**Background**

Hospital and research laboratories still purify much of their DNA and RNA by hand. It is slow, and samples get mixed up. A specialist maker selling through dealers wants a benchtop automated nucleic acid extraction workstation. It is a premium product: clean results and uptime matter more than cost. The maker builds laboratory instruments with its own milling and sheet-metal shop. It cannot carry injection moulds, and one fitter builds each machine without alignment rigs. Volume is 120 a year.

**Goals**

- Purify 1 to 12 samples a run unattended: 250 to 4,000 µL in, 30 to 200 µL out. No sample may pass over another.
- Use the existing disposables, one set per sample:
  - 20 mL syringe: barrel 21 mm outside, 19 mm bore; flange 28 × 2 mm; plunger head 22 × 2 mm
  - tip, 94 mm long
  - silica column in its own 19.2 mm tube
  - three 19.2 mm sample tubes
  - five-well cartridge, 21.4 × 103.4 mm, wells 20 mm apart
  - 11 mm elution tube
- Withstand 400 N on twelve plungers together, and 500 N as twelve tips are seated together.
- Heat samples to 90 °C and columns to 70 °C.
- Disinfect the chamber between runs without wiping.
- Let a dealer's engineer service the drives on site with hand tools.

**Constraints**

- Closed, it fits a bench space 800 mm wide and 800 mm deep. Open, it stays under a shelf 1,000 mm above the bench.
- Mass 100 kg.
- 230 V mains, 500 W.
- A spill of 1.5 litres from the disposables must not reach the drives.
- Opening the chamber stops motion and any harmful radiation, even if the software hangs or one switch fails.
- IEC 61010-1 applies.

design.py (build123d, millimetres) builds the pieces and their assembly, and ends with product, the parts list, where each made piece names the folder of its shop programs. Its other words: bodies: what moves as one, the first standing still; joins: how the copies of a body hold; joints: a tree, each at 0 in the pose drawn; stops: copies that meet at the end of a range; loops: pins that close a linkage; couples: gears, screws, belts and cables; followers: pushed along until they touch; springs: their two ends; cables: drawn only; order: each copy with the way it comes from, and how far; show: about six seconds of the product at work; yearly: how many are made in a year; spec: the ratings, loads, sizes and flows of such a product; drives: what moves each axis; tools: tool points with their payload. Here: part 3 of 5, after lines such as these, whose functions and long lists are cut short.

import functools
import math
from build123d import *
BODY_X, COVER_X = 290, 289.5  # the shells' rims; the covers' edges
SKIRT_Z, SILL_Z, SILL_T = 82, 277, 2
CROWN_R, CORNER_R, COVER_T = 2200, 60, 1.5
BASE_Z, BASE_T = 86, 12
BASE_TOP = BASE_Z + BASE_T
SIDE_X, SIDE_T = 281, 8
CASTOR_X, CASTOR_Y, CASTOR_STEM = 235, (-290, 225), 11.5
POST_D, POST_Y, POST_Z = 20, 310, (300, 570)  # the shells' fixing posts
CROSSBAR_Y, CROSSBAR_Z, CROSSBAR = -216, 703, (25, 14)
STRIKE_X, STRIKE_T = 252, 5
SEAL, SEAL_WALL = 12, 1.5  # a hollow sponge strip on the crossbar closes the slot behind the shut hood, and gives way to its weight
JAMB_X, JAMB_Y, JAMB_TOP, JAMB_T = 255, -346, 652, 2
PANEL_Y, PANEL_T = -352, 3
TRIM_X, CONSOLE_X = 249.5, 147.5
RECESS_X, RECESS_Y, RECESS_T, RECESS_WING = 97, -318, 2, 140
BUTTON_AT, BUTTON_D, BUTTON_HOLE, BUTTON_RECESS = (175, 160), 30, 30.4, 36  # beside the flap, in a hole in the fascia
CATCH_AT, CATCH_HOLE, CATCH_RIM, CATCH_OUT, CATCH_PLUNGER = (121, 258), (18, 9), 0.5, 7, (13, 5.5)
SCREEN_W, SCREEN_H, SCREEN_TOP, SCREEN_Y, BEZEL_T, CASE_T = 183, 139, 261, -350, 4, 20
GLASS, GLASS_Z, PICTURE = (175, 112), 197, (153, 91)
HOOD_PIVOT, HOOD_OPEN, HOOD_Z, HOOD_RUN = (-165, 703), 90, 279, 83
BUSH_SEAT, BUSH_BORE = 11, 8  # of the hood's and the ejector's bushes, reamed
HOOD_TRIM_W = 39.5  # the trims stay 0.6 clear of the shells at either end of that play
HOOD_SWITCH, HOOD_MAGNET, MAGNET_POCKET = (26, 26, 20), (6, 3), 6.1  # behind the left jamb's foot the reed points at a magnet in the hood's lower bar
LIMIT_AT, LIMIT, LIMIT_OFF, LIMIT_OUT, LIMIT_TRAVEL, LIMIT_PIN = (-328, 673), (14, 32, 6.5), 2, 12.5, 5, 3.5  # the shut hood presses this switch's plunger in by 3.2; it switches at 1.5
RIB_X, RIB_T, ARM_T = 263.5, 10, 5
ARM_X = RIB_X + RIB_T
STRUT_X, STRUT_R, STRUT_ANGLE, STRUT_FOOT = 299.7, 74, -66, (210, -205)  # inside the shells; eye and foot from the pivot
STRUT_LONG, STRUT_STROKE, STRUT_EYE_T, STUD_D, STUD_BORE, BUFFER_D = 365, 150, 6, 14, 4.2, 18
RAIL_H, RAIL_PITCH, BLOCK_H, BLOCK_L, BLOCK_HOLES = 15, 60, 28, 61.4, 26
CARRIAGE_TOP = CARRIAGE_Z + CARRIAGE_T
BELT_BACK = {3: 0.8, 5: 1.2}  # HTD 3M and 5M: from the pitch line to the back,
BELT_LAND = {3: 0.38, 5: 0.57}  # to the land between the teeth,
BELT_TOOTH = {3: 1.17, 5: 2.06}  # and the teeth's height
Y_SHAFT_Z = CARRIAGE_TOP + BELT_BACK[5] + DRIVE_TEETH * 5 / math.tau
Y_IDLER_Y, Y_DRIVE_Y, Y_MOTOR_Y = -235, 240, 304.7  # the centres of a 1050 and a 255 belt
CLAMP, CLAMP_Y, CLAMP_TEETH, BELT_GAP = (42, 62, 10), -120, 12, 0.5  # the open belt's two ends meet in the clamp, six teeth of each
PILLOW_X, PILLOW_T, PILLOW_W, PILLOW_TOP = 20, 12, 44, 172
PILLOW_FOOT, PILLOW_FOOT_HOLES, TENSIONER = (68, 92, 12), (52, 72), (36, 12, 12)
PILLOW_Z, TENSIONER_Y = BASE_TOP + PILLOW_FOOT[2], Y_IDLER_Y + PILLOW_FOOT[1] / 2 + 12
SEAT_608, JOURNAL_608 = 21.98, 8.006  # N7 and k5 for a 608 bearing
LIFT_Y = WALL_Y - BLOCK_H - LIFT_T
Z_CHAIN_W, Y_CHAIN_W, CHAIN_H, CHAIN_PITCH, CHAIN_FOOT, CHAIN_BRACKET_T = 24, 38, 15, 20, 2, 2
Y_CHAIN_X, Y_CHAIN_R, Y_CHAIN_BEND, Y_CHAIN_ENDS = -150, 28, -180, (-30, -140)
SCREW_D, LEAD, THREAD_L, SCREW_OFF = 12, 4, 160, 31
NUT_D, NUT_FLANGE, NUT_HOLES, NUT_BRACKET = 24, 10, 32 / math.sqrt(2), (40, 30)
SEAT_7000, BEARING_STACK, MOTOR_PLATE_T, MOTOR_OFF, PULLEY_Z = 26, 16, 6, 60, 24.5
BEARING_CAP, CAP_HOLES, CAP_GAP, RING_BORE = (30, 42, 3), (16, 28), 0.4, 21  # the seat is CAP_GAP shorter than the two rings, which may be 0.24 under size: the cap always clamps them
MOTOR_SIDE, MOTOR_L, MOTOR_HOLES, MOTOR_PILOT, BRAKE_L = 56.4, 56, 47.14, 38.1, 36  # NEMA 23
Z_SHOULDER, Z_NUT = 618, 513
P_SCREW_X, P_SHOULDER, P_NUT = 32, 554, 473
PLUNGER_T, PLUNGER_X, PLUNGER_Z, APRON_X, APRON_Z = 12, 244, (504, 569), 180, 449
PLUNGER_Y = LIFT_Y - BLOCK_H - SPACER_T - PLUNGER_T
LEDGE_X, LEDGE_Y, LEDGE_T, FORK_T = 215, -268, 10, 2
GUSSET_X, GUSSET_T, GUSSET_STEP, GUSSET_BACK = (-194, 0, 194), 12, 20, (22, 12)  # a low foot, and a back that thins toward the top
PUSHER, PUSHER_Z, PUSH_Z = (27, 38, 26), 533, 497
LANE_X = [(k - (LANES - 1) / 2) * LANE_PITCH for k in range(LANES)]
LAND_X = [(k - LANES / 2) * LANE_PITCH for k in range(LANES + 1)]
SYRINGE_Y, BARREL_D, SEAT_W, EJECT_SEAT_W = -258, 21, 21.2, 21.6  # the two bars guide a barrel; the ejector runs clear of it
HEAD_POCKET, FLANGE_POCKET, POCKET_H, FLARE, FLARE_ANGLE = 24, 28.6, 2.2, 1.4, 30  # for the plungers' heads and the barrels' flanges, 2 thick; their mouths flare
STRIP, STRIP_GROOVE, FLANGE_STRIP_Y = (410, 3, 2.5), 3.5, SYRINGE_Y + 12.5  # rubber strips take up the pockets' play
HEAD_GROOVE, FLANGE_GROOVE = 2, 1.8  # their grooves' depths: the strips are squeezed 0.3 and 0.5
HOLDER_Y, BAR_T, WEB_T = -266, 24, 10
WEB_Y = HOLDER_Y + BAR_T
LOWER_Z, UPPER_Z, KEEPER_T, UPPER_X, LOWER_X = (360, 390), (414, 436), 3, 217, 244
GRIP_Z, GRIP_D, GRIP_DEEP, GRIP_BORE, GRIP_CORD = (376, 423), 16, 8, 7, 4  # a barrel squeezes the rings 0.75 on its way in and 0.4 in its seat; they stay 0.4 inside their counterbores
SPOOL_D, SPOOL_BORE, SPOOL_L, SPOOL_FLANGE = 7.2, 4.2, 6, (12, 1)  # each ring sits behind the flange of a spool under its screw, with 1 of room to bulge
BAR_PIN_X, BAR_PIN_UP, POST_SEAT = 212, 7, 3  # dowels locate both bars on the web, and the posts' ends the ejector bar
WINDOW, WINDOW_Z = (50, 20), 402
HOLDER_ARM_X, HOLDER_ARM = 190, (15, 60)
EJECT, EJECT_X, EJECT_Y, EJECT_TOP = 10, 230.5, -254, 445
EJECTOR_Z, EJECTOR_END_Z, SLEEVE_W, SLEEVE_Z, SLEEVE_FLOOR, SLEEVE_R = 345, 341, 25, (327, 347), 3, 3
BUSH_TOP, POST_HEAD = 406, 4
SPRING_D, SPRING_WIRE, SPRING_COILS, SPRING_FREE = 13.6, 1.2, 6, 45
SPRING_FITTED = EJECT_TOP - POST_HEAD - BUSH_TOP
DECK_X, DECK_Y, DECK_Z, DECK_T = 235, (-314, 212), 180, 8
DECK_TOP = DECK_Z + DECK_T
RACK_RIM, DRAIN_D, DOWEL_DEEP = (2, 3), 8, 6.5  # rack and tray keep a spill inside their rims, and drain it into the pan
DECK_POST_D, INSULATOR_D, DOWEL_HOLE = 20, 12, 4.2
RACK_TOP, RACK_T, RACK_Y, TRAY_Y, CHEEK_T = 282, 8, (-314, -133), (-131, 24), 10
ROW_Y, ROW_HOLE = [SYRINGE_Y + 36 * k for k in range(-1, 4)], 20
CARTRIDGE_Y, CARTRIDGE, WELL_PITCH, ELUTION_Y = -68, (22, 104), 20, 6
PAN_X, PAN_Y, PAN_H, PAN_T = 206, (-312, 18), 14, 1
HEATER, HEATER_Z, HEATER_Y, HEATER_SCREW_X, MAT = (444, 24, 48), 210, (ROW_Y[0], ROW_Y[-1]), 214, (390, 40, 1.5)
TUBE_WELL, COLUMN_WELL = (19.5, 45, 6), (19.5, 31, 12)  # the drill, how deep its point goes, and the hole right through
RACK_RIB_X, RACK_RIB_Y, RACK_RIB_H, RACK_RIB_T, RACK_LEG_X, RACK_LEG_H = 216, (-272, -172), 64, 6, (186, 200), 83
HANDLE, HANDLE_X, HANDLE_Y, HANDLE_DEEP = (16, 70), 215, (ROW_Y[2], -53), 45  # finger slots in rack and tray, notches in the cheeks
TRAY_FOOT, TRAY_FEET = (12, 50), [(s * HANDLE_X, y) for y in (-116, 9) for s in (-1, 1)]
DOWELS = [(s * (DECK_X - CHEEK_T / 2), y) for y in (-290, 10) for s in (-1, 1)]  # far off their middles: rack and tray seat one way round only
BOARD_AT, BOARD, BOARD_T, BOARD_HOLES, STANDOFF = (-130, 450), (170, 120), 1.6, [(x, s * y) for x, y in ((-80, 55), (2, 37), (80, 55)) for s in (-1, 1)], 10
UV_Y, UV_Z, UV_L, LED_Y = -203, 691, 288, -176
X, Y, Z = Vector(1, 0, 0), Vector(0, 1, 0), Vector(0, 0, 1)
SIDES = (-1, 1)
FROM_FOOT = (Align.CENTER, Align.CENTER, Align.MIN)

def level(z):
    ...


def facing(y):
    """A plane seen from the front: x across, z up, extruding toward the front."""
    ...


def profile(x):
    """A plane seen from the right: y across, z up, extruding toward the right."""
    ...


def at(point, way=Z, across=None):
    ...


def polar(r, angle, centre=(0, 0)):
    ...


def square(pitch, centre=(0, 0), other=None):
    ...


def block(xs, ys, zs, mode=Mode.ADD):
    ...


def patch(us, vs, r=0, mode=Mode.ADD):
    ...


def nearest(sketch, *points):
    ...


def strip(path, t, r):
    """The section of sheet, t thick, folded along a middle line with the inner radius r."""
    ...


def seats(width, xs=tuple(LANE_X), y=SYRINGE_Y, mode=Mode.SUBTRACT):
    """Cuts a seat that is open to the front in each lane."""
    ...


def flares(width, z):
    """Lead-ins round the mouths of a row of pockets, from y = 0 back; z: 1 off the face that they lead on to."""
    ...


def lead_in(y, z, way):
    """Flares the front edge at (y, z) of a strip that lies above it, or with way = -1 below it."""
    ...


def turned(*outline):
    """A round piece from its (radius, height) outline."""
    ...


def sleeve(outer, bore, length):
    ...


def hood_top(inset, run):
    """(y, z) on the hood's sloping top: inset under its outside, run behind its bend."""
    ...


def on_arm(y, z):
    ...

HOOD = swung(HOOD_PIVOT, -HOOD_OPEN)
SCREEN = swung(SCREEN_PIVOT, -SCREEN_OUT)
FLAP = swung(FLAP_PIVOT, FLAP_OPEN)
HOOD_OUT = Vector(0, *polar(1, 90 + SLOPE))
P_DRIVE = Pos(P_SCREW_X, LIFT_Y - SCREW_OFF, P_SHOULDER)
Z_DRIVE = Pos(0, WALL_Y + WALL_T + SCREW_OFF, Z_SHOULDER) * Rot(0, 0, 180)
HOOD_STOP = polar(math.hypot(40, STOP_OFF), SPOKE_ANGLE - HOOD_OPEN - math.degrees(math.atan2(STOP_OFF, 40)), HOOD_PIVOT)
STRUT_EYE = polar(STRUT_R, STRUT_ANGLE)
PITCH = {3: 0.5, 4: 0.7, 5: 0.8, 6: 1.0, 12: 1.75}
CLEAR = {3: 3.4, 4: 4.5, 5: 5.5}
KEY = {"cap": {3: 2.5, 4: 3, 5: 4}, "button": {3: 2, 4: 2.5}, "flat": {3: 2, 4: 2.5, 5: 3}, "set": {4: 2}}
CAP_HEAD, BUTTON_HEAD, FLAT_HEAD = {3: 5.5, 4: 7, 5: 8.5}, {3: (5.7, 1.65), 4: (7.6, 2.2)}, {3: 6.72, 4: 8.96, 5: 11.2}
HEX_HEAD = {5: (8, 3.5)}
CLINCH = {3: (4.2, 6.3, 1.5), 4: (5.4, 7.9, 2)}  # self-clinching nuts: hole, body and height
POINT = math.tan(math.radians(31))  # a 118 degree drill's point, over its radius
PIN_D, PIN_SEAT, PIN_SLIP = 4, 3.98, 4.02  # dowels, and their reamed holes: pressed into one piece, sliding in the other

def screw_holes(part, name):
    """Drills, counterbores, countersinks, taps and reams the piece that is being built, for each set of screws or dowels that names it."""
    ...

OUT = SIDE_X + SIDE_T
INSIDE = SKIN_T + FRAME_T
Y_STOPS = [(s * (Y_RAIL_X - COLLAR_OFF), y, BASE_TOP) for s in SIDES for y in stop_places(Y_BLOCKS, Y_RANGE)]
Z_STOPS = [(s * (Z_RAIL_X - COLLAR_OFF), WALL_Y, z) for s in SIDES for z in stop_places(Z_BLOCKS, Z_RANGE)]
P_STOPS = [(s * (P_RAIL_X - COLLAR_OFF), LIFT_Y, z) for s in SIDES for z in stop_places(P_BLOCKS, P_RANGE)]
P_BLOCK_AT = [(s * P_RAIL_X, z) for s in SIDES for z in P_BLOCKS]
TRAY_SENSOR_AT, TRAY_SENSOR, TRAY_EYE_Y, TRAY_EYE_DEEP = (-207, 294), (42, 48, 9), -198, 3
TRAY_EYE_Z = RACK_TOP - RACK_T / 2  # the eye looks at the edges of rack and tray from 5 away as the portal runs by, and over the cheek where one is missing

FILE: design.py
def make_ledge():
    with BuildPart() as ledge:
        block((-LEDGE_X, LEDGE_X), (LEDGE_Y, PLUNGER_Y), (PLUNGER_Z[0], PLUNGER_Z[0] + LEDGE_T))
        with BuildSketch(level(PLUNGER_Z[0])):
            seats(HEAD_POCKET, mode=Mode.ADD)  # the plungers' heads slide in here
        extrude(amount=POCKET_H, mode=Mode.SUBTRACT)
        with BuildSketch(level(PLUNGER_Z[0])):
            with Locations((0, SYRINGE_Y)):
                SlotCenterToCenter(STRIP[0], STRIP_GROOVE)
        extrude(amount=POCKET_H + HEAD_GROOVE, mode=Mode.SUBTRACT)
        screw_holes(ledge, "Ledge")
        with Locations((0, LEDGE_Y)):
            add(flares(HEAD_POCKET, PLUNGER_Z[0] + POCKET_H - 1), mode=Mode.SUBTRACT)
    return ledge.part


def make_fork_strip():
    with BuildPart() as forks:
        with BuildSketch(level(PLUNGER_Z[0] - FORK_T)):
            patch((-LEDGE_X, LEDGE_X), (LEDGE_Y + 2, PLUNGER_Y - 1))
            seats(13)
        extrude(amount=FORK_T)
        screw_holes(forks, "Fork strip")
        lead_in(LEDGE_Y + 2, PLUNGER_Z[0], -1)
    return forks.part


def make_gusset():
    deep, high = PLUNGER_Y - LEDGE_Y, PLUNGER_Z[1] - PLUNGER_Z[0] - LEDGE_T - 1
    with BuildPart() as gusset:
        with BuildSketch(profile(0)) as outline:
            Polygon((0, 0), (0, high), (-GUSSET_BACK[1], high), (-GUSSET_BACK[0], GUSSET_STEP), (-deep, GUSSET_STEP), (-deep, 0), align=None)
            fillet(nearest(outline, (-GUSSET_BACK[0], GUSSET_STEP)), 3.5)
        extrude(amount=GUSSET_T / 2, both=True)
        screw_holes(gusset, "Gusset")
    return gusset.part


def make_pusher():
    with BuildPart() as pusher:
        Box(*PUSHER)
        screw_holes(pusher, "Pusher")
    return pusher.part


# ---------------------------------------------------------------- syringe holder and ejector
def make_holder_arm():
    with BuildPart() as arm:
        Box(HOLDER_ARM[0], LIFT_Y - WEB_Y - WEB_T, HOLDER_ARM[1])
        screw_holes(arm, "Holder arm")
    return arm.part

def make_holder_web():
    with BuildPart() as web:
        with BuildSketch(facing(WEB_Y + WEB_T)):
            patch((-UPPER_X, UPPER_X), (LOWER_Z[0], UPPER_Z[1]))
            with Locations(*[(x, WINDOW_Z) for x in LAND_X[1::2]]):
                SlotOverall(*WINDOW, mode=Mode.SUBTRACT)
        extrude(amount=WEB_T)
        screw_holes(web, "Holder web")
    return web.part


def make_upper_bar():
    with BuildPart() as bar:
        with BuildSketch(level(UPPER_Z[0])):
            patch((-UPPER_X, UPPER_X), (HOLDER_Y, WEB_Y))
            seats(SEAT_W)
        extrude(amount=UPPER_Z[1] - UPPER_Z[0])
        with BuildSketch(level(UPPER_Z[1])):
            seats(FLANGE_POCKET, mode=Mode.ADD)  # for the barrels' flanges
        extrude(amount=-POCKET_H, mode=Mode.SUBTRACT)
        screw_holes(bar, "Upper bar")
        with Locations((0, HOLDER_Y)):
            add(flares(FLANGE_POCKET, UPPER_Z[1] - POCKET_H + 1), mode=Mode.SUBTRACT)
    return bar.part


def make_keeper():
    with BuildPart() as keeper:
        with BuildSketch(level(UPPER_Z[1])):
            patch((-UPPER_X, UPPER_X), (HOLDER_Y, WEB_Y))
            seats(19.6)
        extrude(amount=KEEPER_T)
        with BuildSketch(level(UPPER_Z[1])):
            with Locations((0, FLANGE_STRIP_Y)):
                SlotCenterToCenter(STRIP[0], STRIP_GROOVE)
        extrude(amount=FLANGE_GROOVE, mode=Mode.SUBTRACT)
        screw_holes(keeper, "Keeper")
        lead_in(HOLDER_Y, UPPER_Z[1], 1)
    return keeper.part


def make_lower_bar():
    with BuildPart() as bar:
        with BuildSketch(level(LOWER_Z[0])):
            patch((-LOWER_X, LOWER_X), (HOLDER_Y, WEB_Y))
            seats(SEAT_W)
            with Locations(*[(s * EJECT_X, EJECT_Y) for s in SIDES]):
                Circle(BUSH_SEAT / 2, mode=Mode.SUBTRACT)
        extrude(amount=LOWER_Z[1] - LOWER_Z[0])
        screw_holes(bar, "Lower bar")
    return bar.part


def make_grip_spool():
    bore, core, rim, under = SPOOL_BORE / 2, SPOOL_D / 2, SPOOL_FLANGE[0] / 2, SPOOL_L - SPOOL_FLANGE[1]
    return turned((bore, 0), (core - 0.3, 0), (core, 0.5), (core, under), (rim - 0.3, under), (rim, under + 0.3), (rim, SPOOL_L - 0.3), (rim - 0.3, SPOOL_L), (bore, SPOOL_L))


def make_ejector_bar():
    ys = HOLDER_Y, WEB_Y + WEB_T
    with BuildPart() as bar:
        with BuildSketch(level(EJECTOR_END_Z)):
            patch((-LOWER_X, LOWER_X), ys)
            seats(EJECT_SEAT_W)
        extrude(amount=LOWER_Z[0] - EJECTOR_END_Z)
        with Locations(*[(s * EJECT_X, EJECT_Y, LOWER_Z[0] - POST_SEAT) for s in SIDES]):
            Cylinder(BUSH_BORE / 2, POST_SEAT, align=FROM_FOOT, mode=Mode.SUBTRACT)  # bored for the posts' ends
        block((2 - UPPER_X, UPPER_X - 2), ys, (EJECTOR_END_Z, EJECTOR_Z), Mode.SUBTRACT)
        with BuildSketch(level(EJECTOR_Z)):
            with Locations(*[(x, sum(ys) / 2) for x in LANE_X]):
                Rectangle(SLEEVE_W + 0.2, ys[1] - ys[0])  # each sleeve is keyed in its slot
        extrude(amount=SLEEVE_Z[1] - EJECTOR_Z, mode=Mode.SUBTRACT)
        screw_holes(bar, "Ejector bar")
    return bar.part


def make_sleeve():
    """Its floor pushes the tip off the syringe's nose."""
    high, front = SLEEVE_Z[1] - SLEEVE_Z[0], HOLDER_Y - SYRINGE_Y
    with BuildPart() as cup:
        with BuildSketch(facing(front + 32)) as face:
            patch((-SLEEVE_W / 2, SLEEVE_W / 2), (0, high))
            fillet(face.vertices().group_by(Axis.Y)[0], SLEEVE_R)
        extrude(amount=32)
        for width, z in ((EJECT_SEAT_W, SLEEVE_FLOOR), (10, 0)):
            with BuildSketch(level(z)):
                seats(width, (0,), 0, Mode.ADD)
            extrude(amount=high, mode=Mode.SUBTRACT)
        screw_holes(cup, "Sleeve")
    return cup.part


def make_ejector_post():
    """Its shoulder ends the stroke on the bush."""
    shoulder, top, r = BUSH_TOP + EJECT - LOWER_Z[0], EJECT_TOP - LOWER_Z[0], BUSH_BORE / 2 - 0.04
    with BuildPart() as post:
        add(turned((0, -POST_SEAT), (r - 0.5, -POST_SEAT), (r, 0.5 - POST_SEAT), (r, shoulder), (5.25, shoulder), (5.25, top - POST_HEAD), (7.5, top - POST_HEAD), (7.5, top - 0.5), (7, top), (0, top)))
        screw_holes(post, "Ejector post")
    return post.part


def make_ejector_bush():
    top, bore, seat = BUSH_TOP - LOWER_Z[1], BUSH_BORE / 2, BUSH_SEAT / 2 + 0.02
    return turned((bore, -24), (seat - 0.4, -24), (seat, -23), (seat, 0), (7.5, 0), (7.5, top - 0.4), (7.1, top), (bore, top))


def make_ejector_spring():
    return sleeve(SPRING_D, SPRING_D - 2 * SPRING_WIRE, SPRING_FITTED)


# ---------------------------------------------------------------- deck
def make_deck():
    with BuildPart() as deck:
        with BuildSketch(level(DECK_Z)):
            patch((-DECK_X, DECK_X), DECK_Y, 3)
            patch((-150, 150), (PAN_Y[1] + 40, DECK_Y[1] - 45), 15, Mode.SUBTRACT)  # a hand reaches the belt here,
            patch((-70, 70), (Y_IDLER_Y - 45, TENSIONER_Y + 50), 10, Mode.SUBTRACT)  # and with the pan out, the idler and its jack screw
        extrude(amount=DECK_T)
        screw_holes(deck, "Deck")
    return deck.part


def make_deck_post():
    r, high = DECK_POST_D / 2, DECK_Z - BASE_TOP
    with BuildPart() as post:
        add(turned((0, 0), (r - 0.5, 0), (r, 0.5), (r, high - 0.5), (r - 0.5, high), (0, high)))
        screw_holes(post, "Deck post")
    return post.part


def make_cheek():
    top = RACK_TOP - RACK_T
    with BuildPart() as cheek:
        with BuildSketch(profile(-CHEEK_T / 2)):
            patch((RACK_Y[0], TRAY_Y[1]), (DECK_TOP, top))
            with Locations(*[(y, top) for y in HANDLE_Y]):
                RectangleRounded(HANDLE[1], 2 * HANDLE_DEEP, 10, mode=Mode.SUBTRACT)
        extrude(amount=CHEEK_T)
        screw_holes(cheek, "Cheek")
    return cheek.part


def make_drip_pan():
    """It lies loose between the insulators: pushed back from under the heaters, it lifts out."""
    x, z, rim = PAN_X - PAN_T / 2, DECK_TOP + PAN_T / 2, DECK_TOP + PAN_H
    with BuildPart() as pan:
        with BuildSketch(facing(PAN_Y[1] - PAN_T)):
            add(strip([(-x, rim), (-x, z), (x, z), (x, rim)], PAN_T, PAN_T))
        extrude(amount=PAN_Y[1] - PAN_Y[0] - 2 * PAN_T)
    return pan.part


def make_pan_end():
    with BuildPart() as end:
        with BuildSketch() as outline:
            patch((-PAN_X, PAN_X), (0, PAN_H))
            fillet(outline.vertices().group_by(Axis.Y)[0], 2 * PAN_T)
        extrude(amount=PAN_T)
    return end.part


def heater(name, well):
    """Each well fits its vessel's wall and cone, and drains into the pan."""
    r, top, drain = well[0] / 2, HEATER[2], well[2] / 2
    point = top - well[1]
    with BuildPart() as body:
        Box(*HEATER, align=FROM_FOOT)
        screw_holes(body, name)
        with Locations(*[(x, 0) for x in LANE_X]):
            add(turned((0, 0), (drain, 0), (drain, point + POINT * drain), (r, point + POINT * r), (r, top - 0.8), (r + 0.8, top), (0, top)), mode=Mode.SUBTRACT)
    return body.part


def make_heater_block():
    return heater("Heater block", TUBE_WELL)


def make_column_block():
    return heater("Column block", COLUMN_WELL)


def make_insulator():
    return sleeve(INSULATOR_D, CLEAR[4], HEATER_Z - DECK_TOP)


def spill_rims(ys, handle_y, dowels):
    """Rims round the edge and the finger slots of rack or tray, and blind holes for its dowels: a spill leaves only through the drains."""
    wide, high = RACK_RIM
    with BuildSketch(level(RACK_TOP), mode=Mode.PRIVATE) as rims:
        patch((-DECK_X, DECK_X), ys, 4)
        patch((wide - DECK_X, DECK_X - wide), (ys[0] + wide, ys[1] - wide), 4 - wide, Mode.SUBTRACT)
        with Locations(*[(s * HANDLE_X, handle_y) for s in SIDES]):
            SlotOverall(HANDLE[1] + 2 * wide, HANDLE[0] + 2 * wide, rotation=90)
            SlotOverall(*HANDLE[::-1], rotation=90, mode=Mode.SUBTRACT)
    extrude(rims.sketch, amount=high)
    with Locations(*[(*p, RACK_TOP - RACK_T) for p in dowels]):
        Cylinder(DOWEL_HOLE / 2, DOWEL_DEEP, align=FROM_FOOT, mode=Mode.SUBTRACT)


def make_tube_rack():
    with BuildPart() as rack:
        with BuildSketch(level(RACK_TOP - RACK_T)):
            patch((-DECK_X, DECK_X), RACK_Y, 4)
            with Locations(*[(x, y) for x in LANE_X for y in ROW_Y]):
                Circle(ROW_HOLE / 2, mode=Mode.SUBTRACT)
            with Locations(*[(x, (ROW_Y[1] + ROW_Y[2]) / 2) for x in LAND_X[1:-1]]):
                Circle(DRAIN_D / 2, mode=Mode.SUBTRACT)
            with Locations(*[(s * HANDLE_X, HANDLE_Y[0]) for s in SIDES]):
                SlotOverall(*HANDLE[::-1], rotation=90, mode=Mode.SUBTRACT)
        extrude(amount=RACK_T)
        spill_rims(RACK_Y, HANDLE_Y[0], DOWELS[:2])
        screw_holes(rack, "Tube rack")
    return rack.part


def make_rack_rib():
    """Under the tips' and the columns' rows it keeps the rack flat within 0.06; on a bench the rack stands on its legs."""
    with BuildPart() as rib:
        with BuildSketch(facing(RACK_RIB_T / 2)) as outline:
            patch((-RACK_RIB_X, RACK_RIB_X), (-RACK_RIB_H, 0))
            for s in SIDES:
                patch([s * x for x in RACK_LEG_X], (-RACK_LEG_H, -RACK_RIB_H))
            fillet(outline.vertices().filter_by_position(Axis.Y, -RACK_LEG_H, -RACK_RIB_H), 3)
        extrude(amount=RACK_RIB_T)
        screw_holes(rib, "Rack rib")
    return rib.part


def make_cartridge_tray():
    with BuildPart() as tray:
        with BuildSketch(level(RACK_TOP - RACK_T)):
            patch((-DECK_X, DECK_X), TRAY_Y, 4)
            with Locations(*[(x, CARTRIDGE_Y) for x in LANE_X]):
                RectangleRounded(*CARTRIDGE, 5, mode=Mode.SUBTRACT)
            with Locations(*[(x, ELUTION_Y) for x in LANE_X]):
                Circle(5.75, mode=Mode.SUBTRACT)
            with Locations(*[(x, ELUTION_Y) for x in LAND_X[1:-1]]):
                Circle(DRAIN_D / 2, mode=Mode.SUBTRACT)
            with Locations(*[(s * HANDLE_X, HANDLE_Y[1]) for s in SIDES]):
                SlotOverall(*HANDLE[::-1], rotation=90, mode=Mode.SUBTRACT)
        extrude(amount=RACK_T)
        spill_rims(TRAY_Y, HANDLE_Y[1], DOWELS[2:])
        screw_holes(tray, "Cartridge tray")
    return tray.part


def make_tray_foot():
    r, high = TRAY_FOOT[0] / 2, TRAY_FOOT[1]
    with BuildPart() as foot:
        add(turned((0, 0), (r - 1, 0), (r, 1), (r, high - 0.3), (r - 0.3, high), (0, high)))
        screw_holes(foot, "Tray foot")
    return foot.part


def make_controller_board():
    with BuildPart() as board:
        with BuildSketch():
            Rectangle(*BOARD)
            with Locations(*BOARD_HOLES):
                Circle(1.6, mode=Mode.SUBTRACT)
        extrude(amount=BOARD_T)
    return board.part


# ---------------------------------------------------------------- bought parts
def make_screw(kind, d, length):
    r, tip = d / 2, [(d / 2, 0.4 - length), (d / 2 - 0.4, -length), (0, -length)]
    if kind == "hex":
        with BuildPart() as bolt:
            with BuildSketch():
                RegularPolygon(HEX_HEAD[d][0] / 2, 6, major_radius=False)
            extrude(amount=HEX_HEAD[d][1])
            add(turned((0, 0), (r, 0), *tip))
        return bolt.part
    if kind == "cap":
        top, head = d, [(CAP_HEAD[d] / 2 - 0.3, d), (CAP_HEAD[d] / 2, d - 0.3), (CAP_HEAD[d] / 2, 0), (r, 0)]
    elif kind == "button":
        wide, top = BUTTON_HEAD[d]
        head = [(0.23 * wide, top), (0.45 * wide, 0.4 * top), (wide / 2, 0.15 * top), (wide / 2, 0), (r, 0)]
    else:
        top, head = 0, [(FLAT_HEAD[d] / 2, 0), (r, r - FLAT_HEAD[d] / 2)] if kind == "flat" else [(r, 0)]
    with BuildPart() as screw:
        add(turned((0, top), *head, *tip))
        with BuildSketch(level(top)):
            RegularPolygon(KEY[kind][d] / 2, 6, major_radius=False)
        extrude(amount=-0.4 * d, mode=Mode.SUBTRACT)
    return screw.part


def make_shoulder_screw(d, length, thread, reach):
    wide, top = (10, length + 4.5) if d == 6 else (13, length + 5.5)
    with BuildPart() as screw:
        add(turned((0, -reach), (thread / 2, -reach), (thread / 2, 0), (d / 2 - 0.02, 0), (d / 2 - 0.02, length), (wide / 2, length), (wide / 2, top), (0, top)))
        with BuildSketch(level(top)):
            RegularPolygon(d / 4, 6, major_radius=False)
        extrude(amount=-2.5, mode=Mode.SUBTRACT)
    return screw.part


def make_nut(d, across, high):
    with BuildPart() as nut:
        with BuildSketch():
            RegularPolygon(across / 2, 6, major_radius=False, rotation=30)
            Circle(d / 2, mode=Mode.SUBTRACT)
        extrude(amount=high)
    return nut.part


def make_clinch_nut(d):
    hole, wide, high = CLINCH[d]
    return turned((d / 2, -0.9), (hole / 2, -0.9), (hole / 2, 0), (wide / 2, 0), (wide / 2, high), (d / 2, high))


def make_weld_stud():
    return turned((0, 0), (2.75, 0), (2.75, 1), (1.8, 1), (1.8, 2), (2, 2), (2, 9.6), (1.6, 10), (0, 10))


def make_grip_ring():
    with BuildPart() as ring:
        Torus((GRIP_BORE + GRIP_CORD) / 2, GRIP_CORD / 2)
    return ring.part


def make_rubber_strip(length, width, height):
    """A D profile along x, its flat back on z = 0."""
    with BuildPart() as rubber:
        with BuildSketch(Plane.YZ):
            patch((-width / 2, width / 2), (0, height - width / 2))
            with Locations((0, height - width / 2)):
                Circle(width / 2)
            patch((-width, width), (-width, 0), mode=Mode.SUBTRACT)
        extrude(amount=length / 2, both=True)
    return rubber.part


def make_hood_seal():
    length, hollow = 2 * STRIKE_X - 2, SEAL - 2 * SEAL_WALL
    with BuildPart() as seal:
        add(make_rubber_strip(length, SEAL, SEAL))
        with Locations((0, 0, SEAL_WALL)):
            add(make_rubber_strip(length, hollow, hollow), mode=Mode.SUBTRACT)
    return seal.part


def make_dowel(length):
    r = PIN_D / 2
    return turned((0, 0), (r - 0.4, 0), (r, 0.4), (r, length - 0.4), (r - 0.4, length), (0, length))


def rail_section(play):
    w, n, h = 7.5 + play, 5.5 + play, RAIL_H
    half = [(w, -play), (w, 0.45 * h), (n, 0.58 * h), (n, 0.68 * h), (w, 0.8 * h), (w, 0.95 * h + play), (w - 0.75, h + play)]
    Polygon(*half, *[(-u, v) for u, v in half[::-1]], align=None)


def make_rail(length, name):
    with BuildPart() as rail:
        with BuildSketch(Plane.YZ):
            rail_section(0)
        extrude(amount=length / 2, both=True)
        screw_holes(rail, name)
    return rail.part


def make_rail_block():
    with BuildPart() as carriage:
        block((-19.7, 19.7), (-17, 17), (4.3, BLOCK_H))
        block((-BLOCK_L / 2, BLOCK_L / 2), (-16.5, 16.5), (4.3, BLOCK_H - 1.2))  # end caps and wipers
        with BuildSketch(Plane.YZ):
            rail_section(0.05)
        extrude(amount=BLOCK_L, both=True, mode=Mode.SUBTRACT)
        screw_holes(carriage, "Rail block")
    return carriage.part


def make_ball_screw():
    foot, top = -THREAD_L - 10, PULLEY_Z + 21.5
    with BuildPart() as screw:
        add(turned((0, foot), (3.5, foot), (JOURNAL_608 / 2, foot + 0.5), (JOURNAL_608 / 2, -THREAD_L), (SCREW_D / 2, -THREAD_L), (SCREW_D / 2, 0), (5, 0), (5, PULLEY_Z), (4, PULLEY_Z), (4, top - 0.5), (3.5, top), (0, top)))
        block((3.5, 5), (-5, 5), (PULLEY_Z + 0.5, top), Mode.SUBTRACT)  # flat for the set screw
    return screw.part


def make_ball_nut():
    with BuildPart() as nut:
        with BuildSketch():
            Circle(20)
            Rectangle(40, 30, mode=Mode.INTERSECT)
        extrude(amount=-NUT_FLANGE)
        Cylinder(NUT_D / 2, 30, align=FROM_FOOT)
        Cylinder(SCREW_D / 2, 80, mode=Mode.SUBTRACT)
        screw_holes(nut, "Ball nut")
    return nut.part


def make_lock_nut():
    with BuildPart() as nut:
        add(turned((5, 0), (7, 0), (7, 1), (8, 1), (8, 8), (5, 8)))
        with Locations((0, 0, 6.5)), PolarLocations(8, 4):
            Box(2.4, 3, 3, mode=Mode.SUBTRACT)
    return nut.part


def motor_stack(top, length):
    with BuildSketch(level(top), mode=Mode.PRIVATE) as outline:
        Rectangle(MOTOR_SIDE, MOTOR_SIDE)
        with Locations(*square(MOTOR_HOLES + 6)):
            RectangleRounded(15.6, 15.6, 4.8, mode=Mode.SUBTRACT)  # room for the screws' heads
    extrude(outline.sketch, amount=-length)


def make_motor(brake=0):
    with BuildPart() as motor:
        with BuildSketch():
            RectangleRounded(MOTOR_SIDE, MOTOR_SIDE, 4)
            with Locations(*square(MOTOR_HOLES)):
                Circle(2.55, mode=Mode.SUBTRACT)
        extrude(amount=-5)
        motor_stack(-5, MOTOR_L - 5)
        Cylinder(MOTOR_PILOT / 2, 1.6, align=FROM_FOOT)
        with Locations((0, 0, 1.6)):
            Hole(4.05, 21.6)
        block((-MOTOR_SIDE / 2 - 6, -MOTOR_SIDE / 2), (-8, 8), (3 - MOTOR_L, 13 - MOTOR_L))  # keyed socket
        if brake:
            with Locations((0, 0, -MOTOR_L - brake / 2)):
                Cylinder(27, brake)
    return motor.part


def make_motor_shaft():
    with BuildPart() as shaft:
        add(turned((0, -20), (4, -20), (4, 20.5), (3.5, 21), (0, 21)))
        block((3.5, 5), (-5, 5), (6, 21), Mode.SUBTRACT)
    return shaft.part


def pulley_sizes(pitch):
    """Hub length, hub diameter, flange thickness and the width between the flanges."""
    return (7.5, 16, 1.2, 10.3) if pitch == 3 else (8, 20, 1.5, 16.5)


def belt_line(pitch):
    hub, _, flange, face = pulley_sizes(pitch)
    return hub + flange + face / 2


def make_pulley(pitch, teeth, bore):
    """The hub's end lies on z = 0; the set screw's thread points along x."""
    hub, hub_d, flange, face = pulley_sizes(pitch)
    r = teeth * pitch / math.tau - BELT_LAND[pitch]
    with BuildPart() as pulley:
        with BuildSketch(level(hub + flange)):
            Circle(r)
            with PolarLocations(r, teeth):
                Rectangle(2.2 * BELT_TOOTH[pitch], 0.62 * pitch, mode=Mode.SUBTRACT)
        extrude(amount=face)
        Cylinder(hub_d / 2, hub, align=FROM_FOOT)
        with Locations((0, 0, hub), (0, 0, hub + flange + face)):
            Cylinder(r + 2.5, flange, align=FROM_FOOT)
        Cylinder(bore / 2, 80, mode=Mode.SUBTRACT)
        with Locations(at((0, 0, hub / 2), X)):
            Cylinder(2, hub_d, align=FROM_FOOT, mode=Mode.SUBTRACT)
    return pulley.part


def make_belt(pitch, width, teeth, centres, ends=0):
    """Round a pulley at the origin and one at x = centres; an open belt's ends meet at x = ends in the run at -y."""
    r1, r2 = (n * pitch / math.tau for n in teeth)
    lean = math.degrees(math.asin((r1 - r2) / centres))
    with BuildPart() as belt:
        with BuildSketch():
            for h, mode in ((BELT_BACK[pitch], Mode.ADD), (-BELT_LAND[pitch], Mode.SUBTRACT)):
                a, b = polar(r1 + h, 90 - lean), polar(r2 + h, 90 - lean, (centres, 0))
                with BuildLine():
                    Line(a, b)
                    ThreePointArc(b, (centres + r2 + h, 0), (b[0], -b[1]))
                    Line((b[0], -b[1]), (a[0], -a[1]))
                    ThreePointArc((a[0], -a[1]), (-r1 - h, 0), a)
                make_face(mode=mode)
            steps = [k * pitch + (ends and (ends + pitch / 2) % pitch) for k in range(int(math.dist(a, b) / pitch))]
            runs = [polar(step, -lean, a) for step in steps if math.sqrt(4 * r1) + pitch < step < math.dist(a, b) - math.sqrt(4 * r2) - pitch]
            with Locations(*[Location((x, s * (y - BELT_TOOTH[pitch] / 2 + 0.1), 0), -s * lean) for x, y in runs for s in SIDES]):
                Rectangle(pitch / 2, BELT_TOOTH[pitch] + 0.2)
            if ends:
                with Locations((ends, -r1)):
                    Rectangle(BELT_GAP, 2 * pitch, mode=Mode.SUBTRACT)
        extrude(amount=width / 2, both=True)
    return belt.part


def make_chain(width, r, fixed, moving):
    """An energy chain, its bend about z at the origin; both runs lie along -x, the fixed one at -y."""
    outer, inner, w = r + CHAIN_H / 2, r - CHAIN_H / 2, width / 2
    with BuildPart() as chain:
        for grow, half, mode in ((0, w, Mode.ADD), (-2, w - 3, Mode.SUBTRACT)):
            with BuildSketch():
                a, b = outer + grow, inner - grow
                with BuildLine():
                    Polyline((0, -a), (-fixed, -a), (-fixed, -b), (0, -b))
                    ThreePointArc((0, -b), (b, 0), (0, b))
                    Polyline((0, b), (-moving, b), (-moving, a), (0, a))
                    ThreePointArc((0, a), (a, 0), (0, -a))
                make_face()
            extrude(amount=half, both=True, mode=mode)
        links = [Location((*polar(r, a), 0), a + 90) for a in range(-72, 90, 36)]
        links += [Pos(-k, s * r) for s, run in ((-1, fixed), (1, moving)) for k in range(CHAIN_PITCH // 2, int(run) - 6, CHAIN_PITCH)]
        with Locations(*links):
            Box(CHAIN_PITCH / 2, CHAIN_H + 4, width - 6, mode=Mode.SUBTRACT)  # between the links' crossbars
    return chain.part


def make_chain_end(width, name):
    """The chain comes from -x."""
    with BuildPart() as end:
        block((-12, 18), (-9.5, 9.5), (0, CHAIN_FOOT))
        block((-12, -0.5), (-width / 2 - 1.5, width / 2 + 1.5), (0, CHAIN_H))
        block((-12, 0), (-width / 2, width / 2), (CHAIN_FOOT, CHAIN_H), Mode.SUBTRACT)
        screw_holes(end, name)
    return end.part


def strut_eye(x, way):
    with Locations((x, 0, 0)):
        Cylinder(6, STRUT_EYE_T)
        block((0, way * 16), (-4.8, 4.8), (-STRUT_EYE_T / 2, STRUT_EYE_T / 2))
        Cylinder(3.05, STRUT_EYE_T, mode=Mode.SUBTRACT)


def make_strut_tube():
    long = STRUT_STROKE + 30
    with BuildPart() as tube:
        add(at((16, 0, 0), X) * turned((0, 0), (6, 0), (7.5, 1.5), (7.5, long - 1), (6.5, long), (3.05, long), (3.05, 6), (0, 6)))
        strut_eye(0, 1)
    return tube.part


def make_strut_rod():
    with BuildPart() as rod:
        add(at((-16, 0, 0), -X) * turned((0, 0), (3, 0), (3, STRUT_STROKE + 25), (0, STRUT_STROKE + 25)))
        strut_eye(0, -1)
    return rod.part


def make_castor():
    """A levelling castor, standing on its pad; its wheel trails toward +y."""
    with BuildPart() as castor:
        add(turned((0, 12), (34, 12), (37, 16), (38, 36), (33, 38), (32, 62), (29, 66), (35, 68), (35, 74), (22, 78), (22, BASE_Z), (6, BASE_Z), (6, BASE_Z + CASTOR_STEM), (0, BASE_Z + CASTOR_STEM)))
        with PolarLocations(33, 2, 200, 280):
            with Locations((0, 0, 49)):
                Box(7, 5, 28)
        block((-13, 13), (14, 52), (20, 50))
        block((-11, 11), (10, 60), (0, 54), Mode.SUBTRACT)
        block((-17, 17), (-40, -20), (39, 56), Mode.SUBTRACT)  # the thumbwheel's window
    return castor.part


def make_castor_pad():
    return turned((0, 0), (26, 0), (28, 2), (29, 12), (0, 12))


def make_castor_thumbwheel():
    with BuildPart() as wheel:
        with BuildSketch(level(40)):
            Circle(30)
            with PolarLocations(30, 24):
                Circle(1.5, mode=Mode.SUBTRACT)
            patch((-16.5, 16.5), (-40, -20), mode=Mode.INTERSECT)
        extrude(amount=15)
    return wheel.part


def make_castor_wheel():
    with BuildPart() as wheel:
        with Locations(at((0, 36, 29), X)):
            Cylinder(24, 22)
    return wheel.part


def make_cased(name, size, flange=0, plugs=()):
    """A unit in a case on z = 0, with fixing flanges at both ends along y, and its keyed plugs (x, y, width, depth)."""
    w, h, t = size
    with BuildPart() as unit:
        block((-w / 2, w / 2), (flange - h / 2, h / 2 - flange), (0, t))
        if flange:
            block((-w / 2, w / 2), (-h / 2, h / 2), (0, 3))
        for x, y, a, b in plugs:
            block((x - a / 2, x + a / 2), (y - b / 2, y + b / 2), (t, t + 8))
        screw_holes(unit, name)
    return unit.part


def make_fan():
    with BuildPart() as fan:
        with BuildSketch():
            RectangleRounded(80, 80, 4)
            Circle(38, mode=Mode.SUBTRACT)
            Circle(16)
            with PolarLocations(27, 7):
                Rectangle(24, 9, rotation=20)
        extrude(amount=25)
        screw_holes(fan, "Fan")
    return fan.part


def make_snap_in(hole, rim, proud, wall, deep, mouth=None):
    """A part that snaps into a panel's cut-out from z > 0: bezel, body and two barbs."""
    w, h = hole
    with BuildPart() as unit:
        block((-w / 2 - rim, w / 2 + rim), (-h / 2 - rim, h / 2 + rim), (0, proud))
        block((0.1 - w / 2, w / 2 - 0.1), (0.1 - h / 2, h / 2 - 0.1), (-deep, 0))
        block((-w / 2 - 0.4, w / 2 + 0.4), (-2, 2), (-wall - 2, -wall - 0.1))
        if mouth:
            block((-mouth[0] / 2, mouth[0] / 2), (-mouth[1] / 2, mouth[1] / 2), (-8, proud), Mode.SUBTRACT)
    return unit.part


def make_flap_catch():
    with BuildPart() as case:
        add(make_snap_in(CATCH_HOLE, 1.5, CATCH_RIM, PANEL_T + RECESS_T, 24))
        Box(CATCH_PLUNGER[0] + 0.1, CATCH_PLUNGER[1] + 0.1, 40, mode=Mode.SUBTRACT)
    return case.part


def make_catch_plunger():
    """Let out; pushed in, it latches and its magnet holds the flap, and the next push lets it out again."""
    with BuildPart() as plunger:
        with Locations((0, 0, CATCH_OUT - 10)):
            Box(*CATCH_PLUNGER, 20)
    return plunger.part


def make_button():
    return turned((0, -5), (12, -5), (12, 1.3), (15.5, 1.3), (17, 0), (BUTTON_D / 2, 0), (BUTTON_D / 2, -26), (0, -26))


def make_button_lens():
    return turned((0, -2), (11.95, -2), (11.95, 1.2), (0, 1.2))


def make_screen_hinge():
    with BuildPart() as hinge:
        with BuildSketch():
            SlotOverall(31, 12, rotation=90)
        extrude(amount=2)
        Cylinder(6, 14, align=FROM_FOOT)
        Cylinder(3, 24, mode=Mode.SUBTRACT)
        screw_holes(hinge, "Screen hinge")
    return hinge.part


def make_screen_hinge_shaft():
    return turned((0, 12), (3, 12), (3, -14), (2.6, -14.5), (0, -14.5))


def make_display():
    with BuildPart() as display:
        with BuildSketch():
            RectangleRounded(GLASS[0] - 0.6, GLASS[1] - 0.6, 1)
        extrude(amount=BEZEL_T)
        with BuildSketch():
            RectangleRounded(GLASS[0] - 10, GLASS[1] - 9, 6)
        extrude(amount=-9)
        with Locations((0, 0, BEZEL_T)):
            Box(*PICTURE, 1, mode=Mode.SUBTRACT)
    return display.part


def make_picture():
    with BuildPart() as picture:
        Box(*PICTURE, 0.5, align=(Align.CENTER, Align.CENTER, Align.MAX))
    return picture.part


def make_small(name, size):
    with BuildPart() as unit:
        Box(*size, align=FROM_FOOT)
        screw_holes(unit, name)
    return unit.part


def make_tray_sensor():
    with BuildPart() as sensor:
        Box(*TRAY_SENSOR, align=FROM_FOOT)
        with BuildSketch(level(TRAY_SENSOR[2])):
            with Locations((TRAY_EYE_Y - TRAY_SENSOR_AT[0], TRAY_EYE_Z - TRAY_SENSOR_AT[1])):
                SlotOverall(12, 5)  # its eye
        extrude(amount=-TRAY_EYE_DEEP, mode=Mode.SUBTRACT)
        screw_holes(sensor, "Tray sensor")
    return sensor.part


def make_limit_switch():
    with BuildPart() as case:
        Box(*LIMIT, align=FROM_FOOT)
        with Locations(at((LIMIT_OFF, LIMIT[1] / 2, LIMIT[2] / 2), -Y)):
            Cylinder(LIMIT_PIN / 2 + 0.05, LIMIT_TRAVEL + 2, align=FROM_FOOT, mode=Mode.SUBTRACT)
        screw_holes(case, "Limit switch")
    return case.part


def make_limit_plunger():
    """Let out, from the case's mouth at z = 0."""
    with BuildPart() as plunger:
        with Locations((0, 0, -2)):
            Cylinder(LIMIT_PIN / 2, LIMIT_OUT + 2, align=FROM_FOOT)
        fillet(plunger.edges().group_by(Axis.Z)[-1], LIMIT_PIN / 2 - 0.25)
    return plunger.part


def make_magnet():
    with BuildPart() as magnet:
        Cylinder(HOOD_MAGNET[0] / 2, HOOD_MAGNET[1], align=FROM_FOOT)
    return magnet.part


def make_lamp_holder():
    """Hangs from z = 0; the tube's end sits in its -x face."""
    drop = CROSSBAR_Z - COVER_T - UV_Z
    with BuildPart() as holder:
        block((-4, 10), (-9, 9), (-drop - 9, 0))
        block((10, 24), (-9, 9), (-3, 0))
        with Locations(at((0, 0, -drop), -X)):
            Cylinder(8, 4, align=FROM_FOOT, mode=Mode.SUBTRACT)
        screw_holes(holder, "Lamp holder")
    return holder.part


def make_grommet(hole, bore):
    r, lip = hole / 2, hole / 2 + 1.5
    return turned((bore / 2, -2), (r + 0.5, -2), (lip, 0), (r, 0), (r, 2), (lip, 2), (r + 0.5, 4), (bore / 2, 4))


def make_earth_lug():
    with BuildPart() as lug:
        Cylinder(4, 1, align=FROM_FOOT)
        block((0, 16), (-2, 2), (0, 1))
        block((9, 16), (-2, 2), (1, 4))
        Cylinder(2.15, 2, mode=Mode.SUBTRACT)
    return lug.part


# Consumables
NOSE_Z, BARREL_Z, PISTON_Z = 316, SLEEVE_Z[0] + SLEEVE_FLOOR + 0.2, 394
NOSE_R, NOSE_TAPER, NOSE_DEEP, NOSE_GRIP, TIP_RIM = 3.6, 0.03, 9.2, 0.025, 6  # so deep in a tip, the nose is so tight on the radius
NOSE_END, NOSE_LEAD, MOUTH_R, MOUTH_LEAD, SOCKET_WALL = 2.4, 2, 4.8, 1.7, 0.4  # the nose finds a tip that stands 2.4 off; the socket's thin wall takes 32 N to seat
PICK_Z = RACK_TOP + TIP_RIM - NOSE_DEEP - NOSE_Z
TUBE_D, TUBE_L, TIP_D, TIP_L, COLUMN_D, COLUMN_L, CARTRIDGE_H, SPOUT_R = 19.2, 68, 13, 88, 17.2, 66, 54, 2.5
DRYING_WALL, DRYING_RIM, DRYING_KNEE, DRYING_SUMP, DRYING_L = 0.5, 1, 49, 11.6, 70  # each column stands and dries in a disposable tube, and touches neither rack nor block
HEATED_Z = HEATER_Z + HEATER[2] - TUBE_WELL[1] + POINT * SPOUT_R + TUBE_L  # a tube stands on its well's cone, its rim 0.5 off the rack


def make_syringe_barrel():
    r, top, flange, start = BARREL_D / 2, UPPER_Z[1] - POCKET_H + 2, FLANGE_POCKET / 2 - 0.3, NOSE_Z + NOSE_LEAD
    nose = [(1.5, NOSE_Z), (NOSE_END, NOSE_Z), (NOSE_R, start), (NOSE_R + NOSE_TAPER * (BARREL_Z - start), BARREL_Z)]
    return turned(*nose, (r, BARREL_Z), (r, top - 2), (flange, top - 2), (flange, top), (r - 1, top), (r - 1, BARREL_Z + 1.5), (1.5, BARREL_Z + 1.5))


def make_syringe_plunger():
    head = PLUNGER_Z[0]
    with BuildPart() as plunger:
        add(turned((0, PISTON_Z + 7), (9, PISTON_Z + 7), (9, head - 22), (6, head - 14), (6, head), (11, head), (11, head + 2), (0, head + 2)))
        with BuildSketch(level(PISTON_Z + 9)):
            with GridLocations(12, 12, 2, 2):
                Rectangle(10, 10)
        extrude(amount=head - PISTON_Z - 13, mode=Mode.SUBTRACT)
    return plunger.part


def make_syringe_piston():
    r = BARREL_D / 2 - 1
    return turned((0, PISTON_Z), (r, PISTON_Z), (r, PISTON_Z + 2), (r - 0.6, PISTON_Z + 3.5), (r, PISTON_Z + 5), (r, PISTON_Z + 7), (0, PISTON_Z + 7))


def make_tube(d, length, rim, cone):
    """Hangs by its rim on z = 0; cone: its bottom's rise over its radius."""
    r = d / 2
    knee = (r - SPOUT_R) * cone - length
    return turned((0, -length), (SPOUT_R, -length), (r, knee), (r, 0), (r + 1.5, 0), (r + 1.5, rim), (r - 0.8, rim), (r - 0.8, knee + 0.5), (SPOUT_R - 0.3, 1 - length), (0, 1 - length))


def make_drying_tube():
    """Hangs by its rim on z = 0; its closed sump catches what drips from the column."""
    r, sump, t = TUBE_D / 2, DRYING_SUMP / 2, DRYING_WALL
    neck = -DRYING_KNEE - POINT * (r - sump)
    outside = [(0, -DRYING_L), (sump, -DRYING_L), (sump, neck), (r, -DRYING_KNEE), (r, 0), (r + 1.5, 0), (r + 1.5, DRYING_RIM)]
    return turned(*outside, (r - t, DRYING_RIM), (r - t, 0.3 - DRYING_KNEE), (sump - t, neck + 0.3), (sump - t, t - DRYING_L), (0, t - DRYING_L))


def make_tip(d, length, cone, hole, membrane=False):
    """Its socket, a thin sleeve that stands free in the collar, seals on the syringe's nose; the collar centres it in that hole."""
    collar, r, inner, foot, root = hole / 2 - 0.3, d / 2, d / 2 - 0.8, 18 - length, TIP_RIM - NOSE_DEEP - 1
    spout, throat = foot - (r - SPOUT_R) * cone, TIP_RIM - MOUTH_LEAD
    bore = lambda z: NOSE_R - NOSE_GRIP + NOSE_TAPER * (z - TIP_RIM + NOSE_DEEP - NOSE_LEAD)
    outside = [(1.4, -length), (SPOUT_R, spout), (r, foot), (r, -RACK_T - 4), (collar, -RACK_T), (collar, 0), (ROW_HOLE / 2 + 1.2, 0), (ROW_HOLE / 2 + 1.2, TIP_RIM)]
    relief = [(MOUTH_R + 0.8, TIP_RIM), (MOUTH_R + 0.8, root), (bore(root) + SOCKET_WALL, root), (bore(throat) + SOCKET_WALL, throat), (MOUTH_R + SOCKET_WALL, TIP_RIM)]
    socket = [(MOUTH_R, TIP_RIM), (bore(throat), throat), (bore(root - 1), root - 1)]
    disc = [(inner, foot + 3), (0, foot + 3), (0, foot + 1), (inner, foot + 1)] if membrane else []
    return turned(*outside, *relief, *socket, (inner, -RACK_T - 5), *disc, (inner, foot + 0.5), (1.7, spout + 0.5), (0.6, -length))


def make_cartridge():
    w, l = CARTRIDGE
    with BuildPart() as cartridge:
        with BuildSketch():
            RectangleRounded(w + 4, l + 4, 3)
        extrude(amount=2)
        with BuildSketch():
            RectangleRounded(w - 0.6, l - 0.6, 5)
        extrude(amount=-CARTRIDGE_H)
        with BuildSketch(level(2)):
            with GridLocations(1, WELL_PITCH, 1, 5):
                RectangleRounded(w - 2.6, WELL_PITCH - 1.2, 4)
        extrude(amount=-CARTRIDGE_H - 1, mode=Mode.SUBTRACT)
    return cartridge.part


# ---------------------------------------------------------------- the pieces, and where their copies stand
PIECES, HERE = {}, Pos()
PLATE, SHEET, STEEL = "aluminium 6061-T6", "aluminium 5052-H32", "steel DC01"
SATIN, BLACK, MATT, GLOSS = "#dfe1e8 anodised aluminium", "#17171a anodised aluminium", "#1b1b1e paint", "#060608 plastic"


def made(name, material, finish, places=(HERE,), body="frame", **more):
    folder = name.lower().replace(" ", "_")
    PIECES[name] = dict(make=globals()["make_" + folder], places=list(places), body=body, entry=dict(folder=folder, material=material, finish=finish, **more))


def bought(name, make, sold_as, finish, grams, places, body="frame", **more):
    entry = dict(bought=sold_as, finish=finish, **({"grams": grams} if grams else {}), **more)
    PIECES[name] = dict(make=make, places=list(places), body=body, entry=entry)


def thread(d, start, end, male=False, pitch=None):
    return dict(male=male, d=d, pitch=pitch or PITCH[d], **{"from": list(start), "to": list(end)})


def both(x, width):
    """Left and right copies of a piece whose one face lies at x = 0 and the other at x = width."""
    return [Pos(-x - width, 0, 0), Pos(x, 0, 0)]


def on_face(x, point, flip=1):
    """Left and right, on the faces at -x and x, pointing to the middle."""
    return [at((s * x, *point), X * (-s * flip)) for s in SIDES]

MIDDLE_Z = (SKIRT_Z + SILL_Z) / 2
SLOPING = lambda x, inset, run: HOOD * at((x, *hood_top(inset, run)), -HOOD_OUT)
made("Base", PLATE, BLACK)
made("Side plate", PLATE, BLACK, [Pos(-SIDE_X - OUT, 0, 0), HERE])
made("Shell", "ABS", "#f3f2ee paint", [Rot(0, 0, 180), HERE])
made("Shell post", "ABS", "white plastic", [at((s * OUT, k * POST_Y, z), X * s, Y * k) for s in SIDES for k in SIDES for z in POST_Z])
made("Roof", SHEET, MATT)
made("Rear panel", SHEET, MATT)
made("Bulkhead", SHEET, MATT)
made("Bay floor", SHEET, "aluminium")
made("Crossbar", PLATE, "#55565e anodised aluminium")
made("Strike plate", "stainless steel 304", "brushed steel", [at((s * (SIDE_X + STRIKE_X - 1) / 2, CROSSBAR_Y, CROSSBAR_Z + CROSSBAR[1] / 2), -Y) for s in SIDES])
made("Valance", STEEL, MATT)
made("Jamb", SHEET, "#26262a paint", [Pos(0, 0, SILL_Z + JAMB_TOP) * Rot(0, 180, 0), HERE])
for piece in ("Left console panel", "Right console panel", "Recess", "Sill"):
    made(piece, STEEL, "#232326 paint")
made("Console bar", PLATE, "#4a4a4c anodised aluminium")
for piece, s in zip(("Left fascia", "Right fascia"), SIDES):
    made(piece, "acrylic", GLOSS, [at((s * (TRIM_X + CONSOLE_X - 0.5) / 2, PANEL_Y, MIDDLE_Z), -Y)])
made("Corner trim", PLATE, "brushed aluminium", [at((s * (TRIM_X + COVER_X) / 2, PANEL_Y, MIDDLE_Z), -Y) for s in SIDES])
made("Screen case", PLATE, BLACK, [SCREEN], "screen")
made("Bezel", SHEET, "#a9a6b0 anodised aluminium", [SCREEN], "screen")
made("Flap", "acrylic", "#0d0a16 plastic", [FLAP], "flap")
made("Flap frame", "mild steel S235", "#2c2c2e paint", [FLAP], "flap")
made("Hood skin", "acrylic", GLOSS, [HOOD], "hood")
made("Hood trim", SHEET, "brushed aluminium", [HOOD * p for p in both(TRIM_X, HOOD_TRIM_W)], "hood")
made("Hood frame", SHEET, BLACK, [HOOD], "hood")
made("Hood rib", PLATE, BLACK, [HOOD * p for p in both(RIB_X, RIB_T)], "hood")
made("Hood arm", PLATE, "#2a2a2e anodised aluminium", [HOOD * p for p in both(ARM_X, ARM_T)], "hood")
made("Hood bar", SHEET, BLACK, [HOOD], "hood")
made("Hood liner", SHEET, BLACK, [SLOPING(0, INSIDE, HOOD_RUN - 30)], "hood")
made("Hood block", PLATE, SATIN, [SLOPING(s * (RIB_X - 10), INSIDE, HOOD_RUN - 9) for s in SIDES], "hood")
made("Hood bush", "acetal (POM)", "black plastic", on_face(ARM_X, HOOD_PIVOT, -1), "hood")
COLLARS, COLLARS_ON = [*map(at, Y_STOPS), *(at(p, -Y) for p in Z_STOPS + P_STOPS)], ["frame"] * 4 + ["portal"] * 4 + ["head"] * 4
made("Stop collar", "stainless steel 303", "blackened steel", COLLARS, COLLARS_ON)
made("Hood stop", "stainless steel 303", "bright steel", on_face(SIDE_X, HOOD_STOP))
FOOT_AT, EYE_AT = Vector(0, *on_arm(*STRUT_FOOT)), (HOOD * Pos(0, *on_arm(*STRUT_EYE))).position
made("Strut foot pin", "stainless steel 303", "bright steel", on_face(OUT, (FOOT_AT.Y, FOOT_AT.Z), -1))
made("Strut eye pin", "stainless steel 303", "bright steel", on_face(ARM_X + ARM_T, (EYE_AT.Y, EYE_AT.Z), -1), "hood")

Y_SHAFTS = [at((0, y, Y_SHAFT_Z), X, Z) for y in (Y_DRIVE_Y, Y_IDLER_Y)]
PILLOWS = [at((s * PILLOW_X, y, Y_SHAFT_Z), X * s, Y * s) for y in (Y_DRIVE_Y, Y_IDLER_Y) for s in SIDES]
DRIVES, DRIVE_ON = [Z_DRIVE, P_DRIVE], ["portal", "head"]
NUTS = [Z_DRIVE * Pos(0, 0, Z_NUT - Z_SHOULDER), P_DRIVE * Pos(0, 0, P_NUT - P_SHOULDER)]
made("Carriage", PLATE, SATIN, body="portal")
made("Pillow", PLATE, SATIN, PILLOWS)
made("Pillow foot", PLATE, SATIN, [Pos(0, y, BASE_TOP) for y in (Y_DRIVE_Y, Y_IDLER_Y)])
made("Tensioner", PLATE, SATIN, [Pos(0, TENSIONER_Y, BASE_TOP)], threads=[thread(5, (0, TENSIONER[1] / 2, TENSIONER[2] / 2), (0, -TENSIONER[1] / 2, TENSIONER[2] / 2))])
made("Chain seat", PLATE, SATIN, [Pos(Y_CHAIN_X, Y_CHAIN_ENDS[1] + 5, CARRIAGE_TOP)], "portal")
made("Loom guard", STEEL, "zinc steel", body="portal")
made("Countershaft", "stainless steel 303", "bright steel", Y_SHAFTS[:1], "Y countershaft")
made("Idler shaft", "stainless steel 303", "bright steel", Y_SHAFTS[1:], "Y idler")
made("Y motor bracket", STEEL, "zinc steel")
made("Belt clamp", PLATE, SATIN, [Pos(0, CLAMP_Y, CARRIAGE_TOP)], "portal")
for piece in ("Left upright", "Right upright", "Wall"):
    made(piece, PLATE, SATIN, body="portal")
made("Bearing block", PLATE, SATIN, DRIVES, DRIVE_ON)
made("Bearing cap", "stainless steel 304", "brushed steel", [p * Pos(0, 0, -BEARING_CAP[2]) for p in DRIVES], DRIVE_ON)
made("Foot block", PLATE, BLACK, [p * Pos(0, 0, -THREAD_L) for p in DRIVES], DRIVE_ON)
made("Motor plate", PLATE, SATIN, [p * Pos(0, 0, BEARING_STACK) for p in DRIVES], DRIVE_ON)
made("Z nut bracket", PLATE, SATIN, NUTS[:1], "head")
made("P nut bracket", PLATE, SATIN, NUTS[1:], "plungers")
for piece in ("Lift plate", "Holder web", "Upper bar", "Lower bar"):
    made(piece, PLATE, SATIN, body="head")
made("Keeper", PLATE, SATIN, body="head")
SPOOLS = [at((x, HOLDER_Y + GRIP_DEEP, z), -Y) for z in GRIP_Z for x in LAND_X]
made("Grip spool", "stainless steel 303", "bright steel", SPOOLS, "head")
made("Chain bracket", STEEL, "zinc steel", body="head")
made("Drive cover", STEEL, "#6f7389 paint", [Z_DRIVE * P_DRIVE.inverse(), HERE], DRIVE_ON)
made("Holder arm", PLATE, SATIN, [Pos(s * HOLDER_ARM_X, (LIFT_Y + WEB_Y + WEB_T) / 2, WINDOW_Z) for s in SIDES], "head")
made("Spacer", PLATE, SATIN, [at((x, LIFT_Y - BLOCK_H, z), -Y) for x, z in P_BLOCK_AT], "plungers")
made("Plunger plate", PLATE, SATIN, body="plungers")
made("Ledge", PLATE, SATIN, body="plungers")
made("Fork strip", "stainless steel 304", "brushed steel", body="plungers")
made("Gusset", PLATE, SATIN, [Pos(x, PLUNGER_Y, PLUNGER_Z[0] + LEDGE_T) for x in GUSSET_X], "plungers")
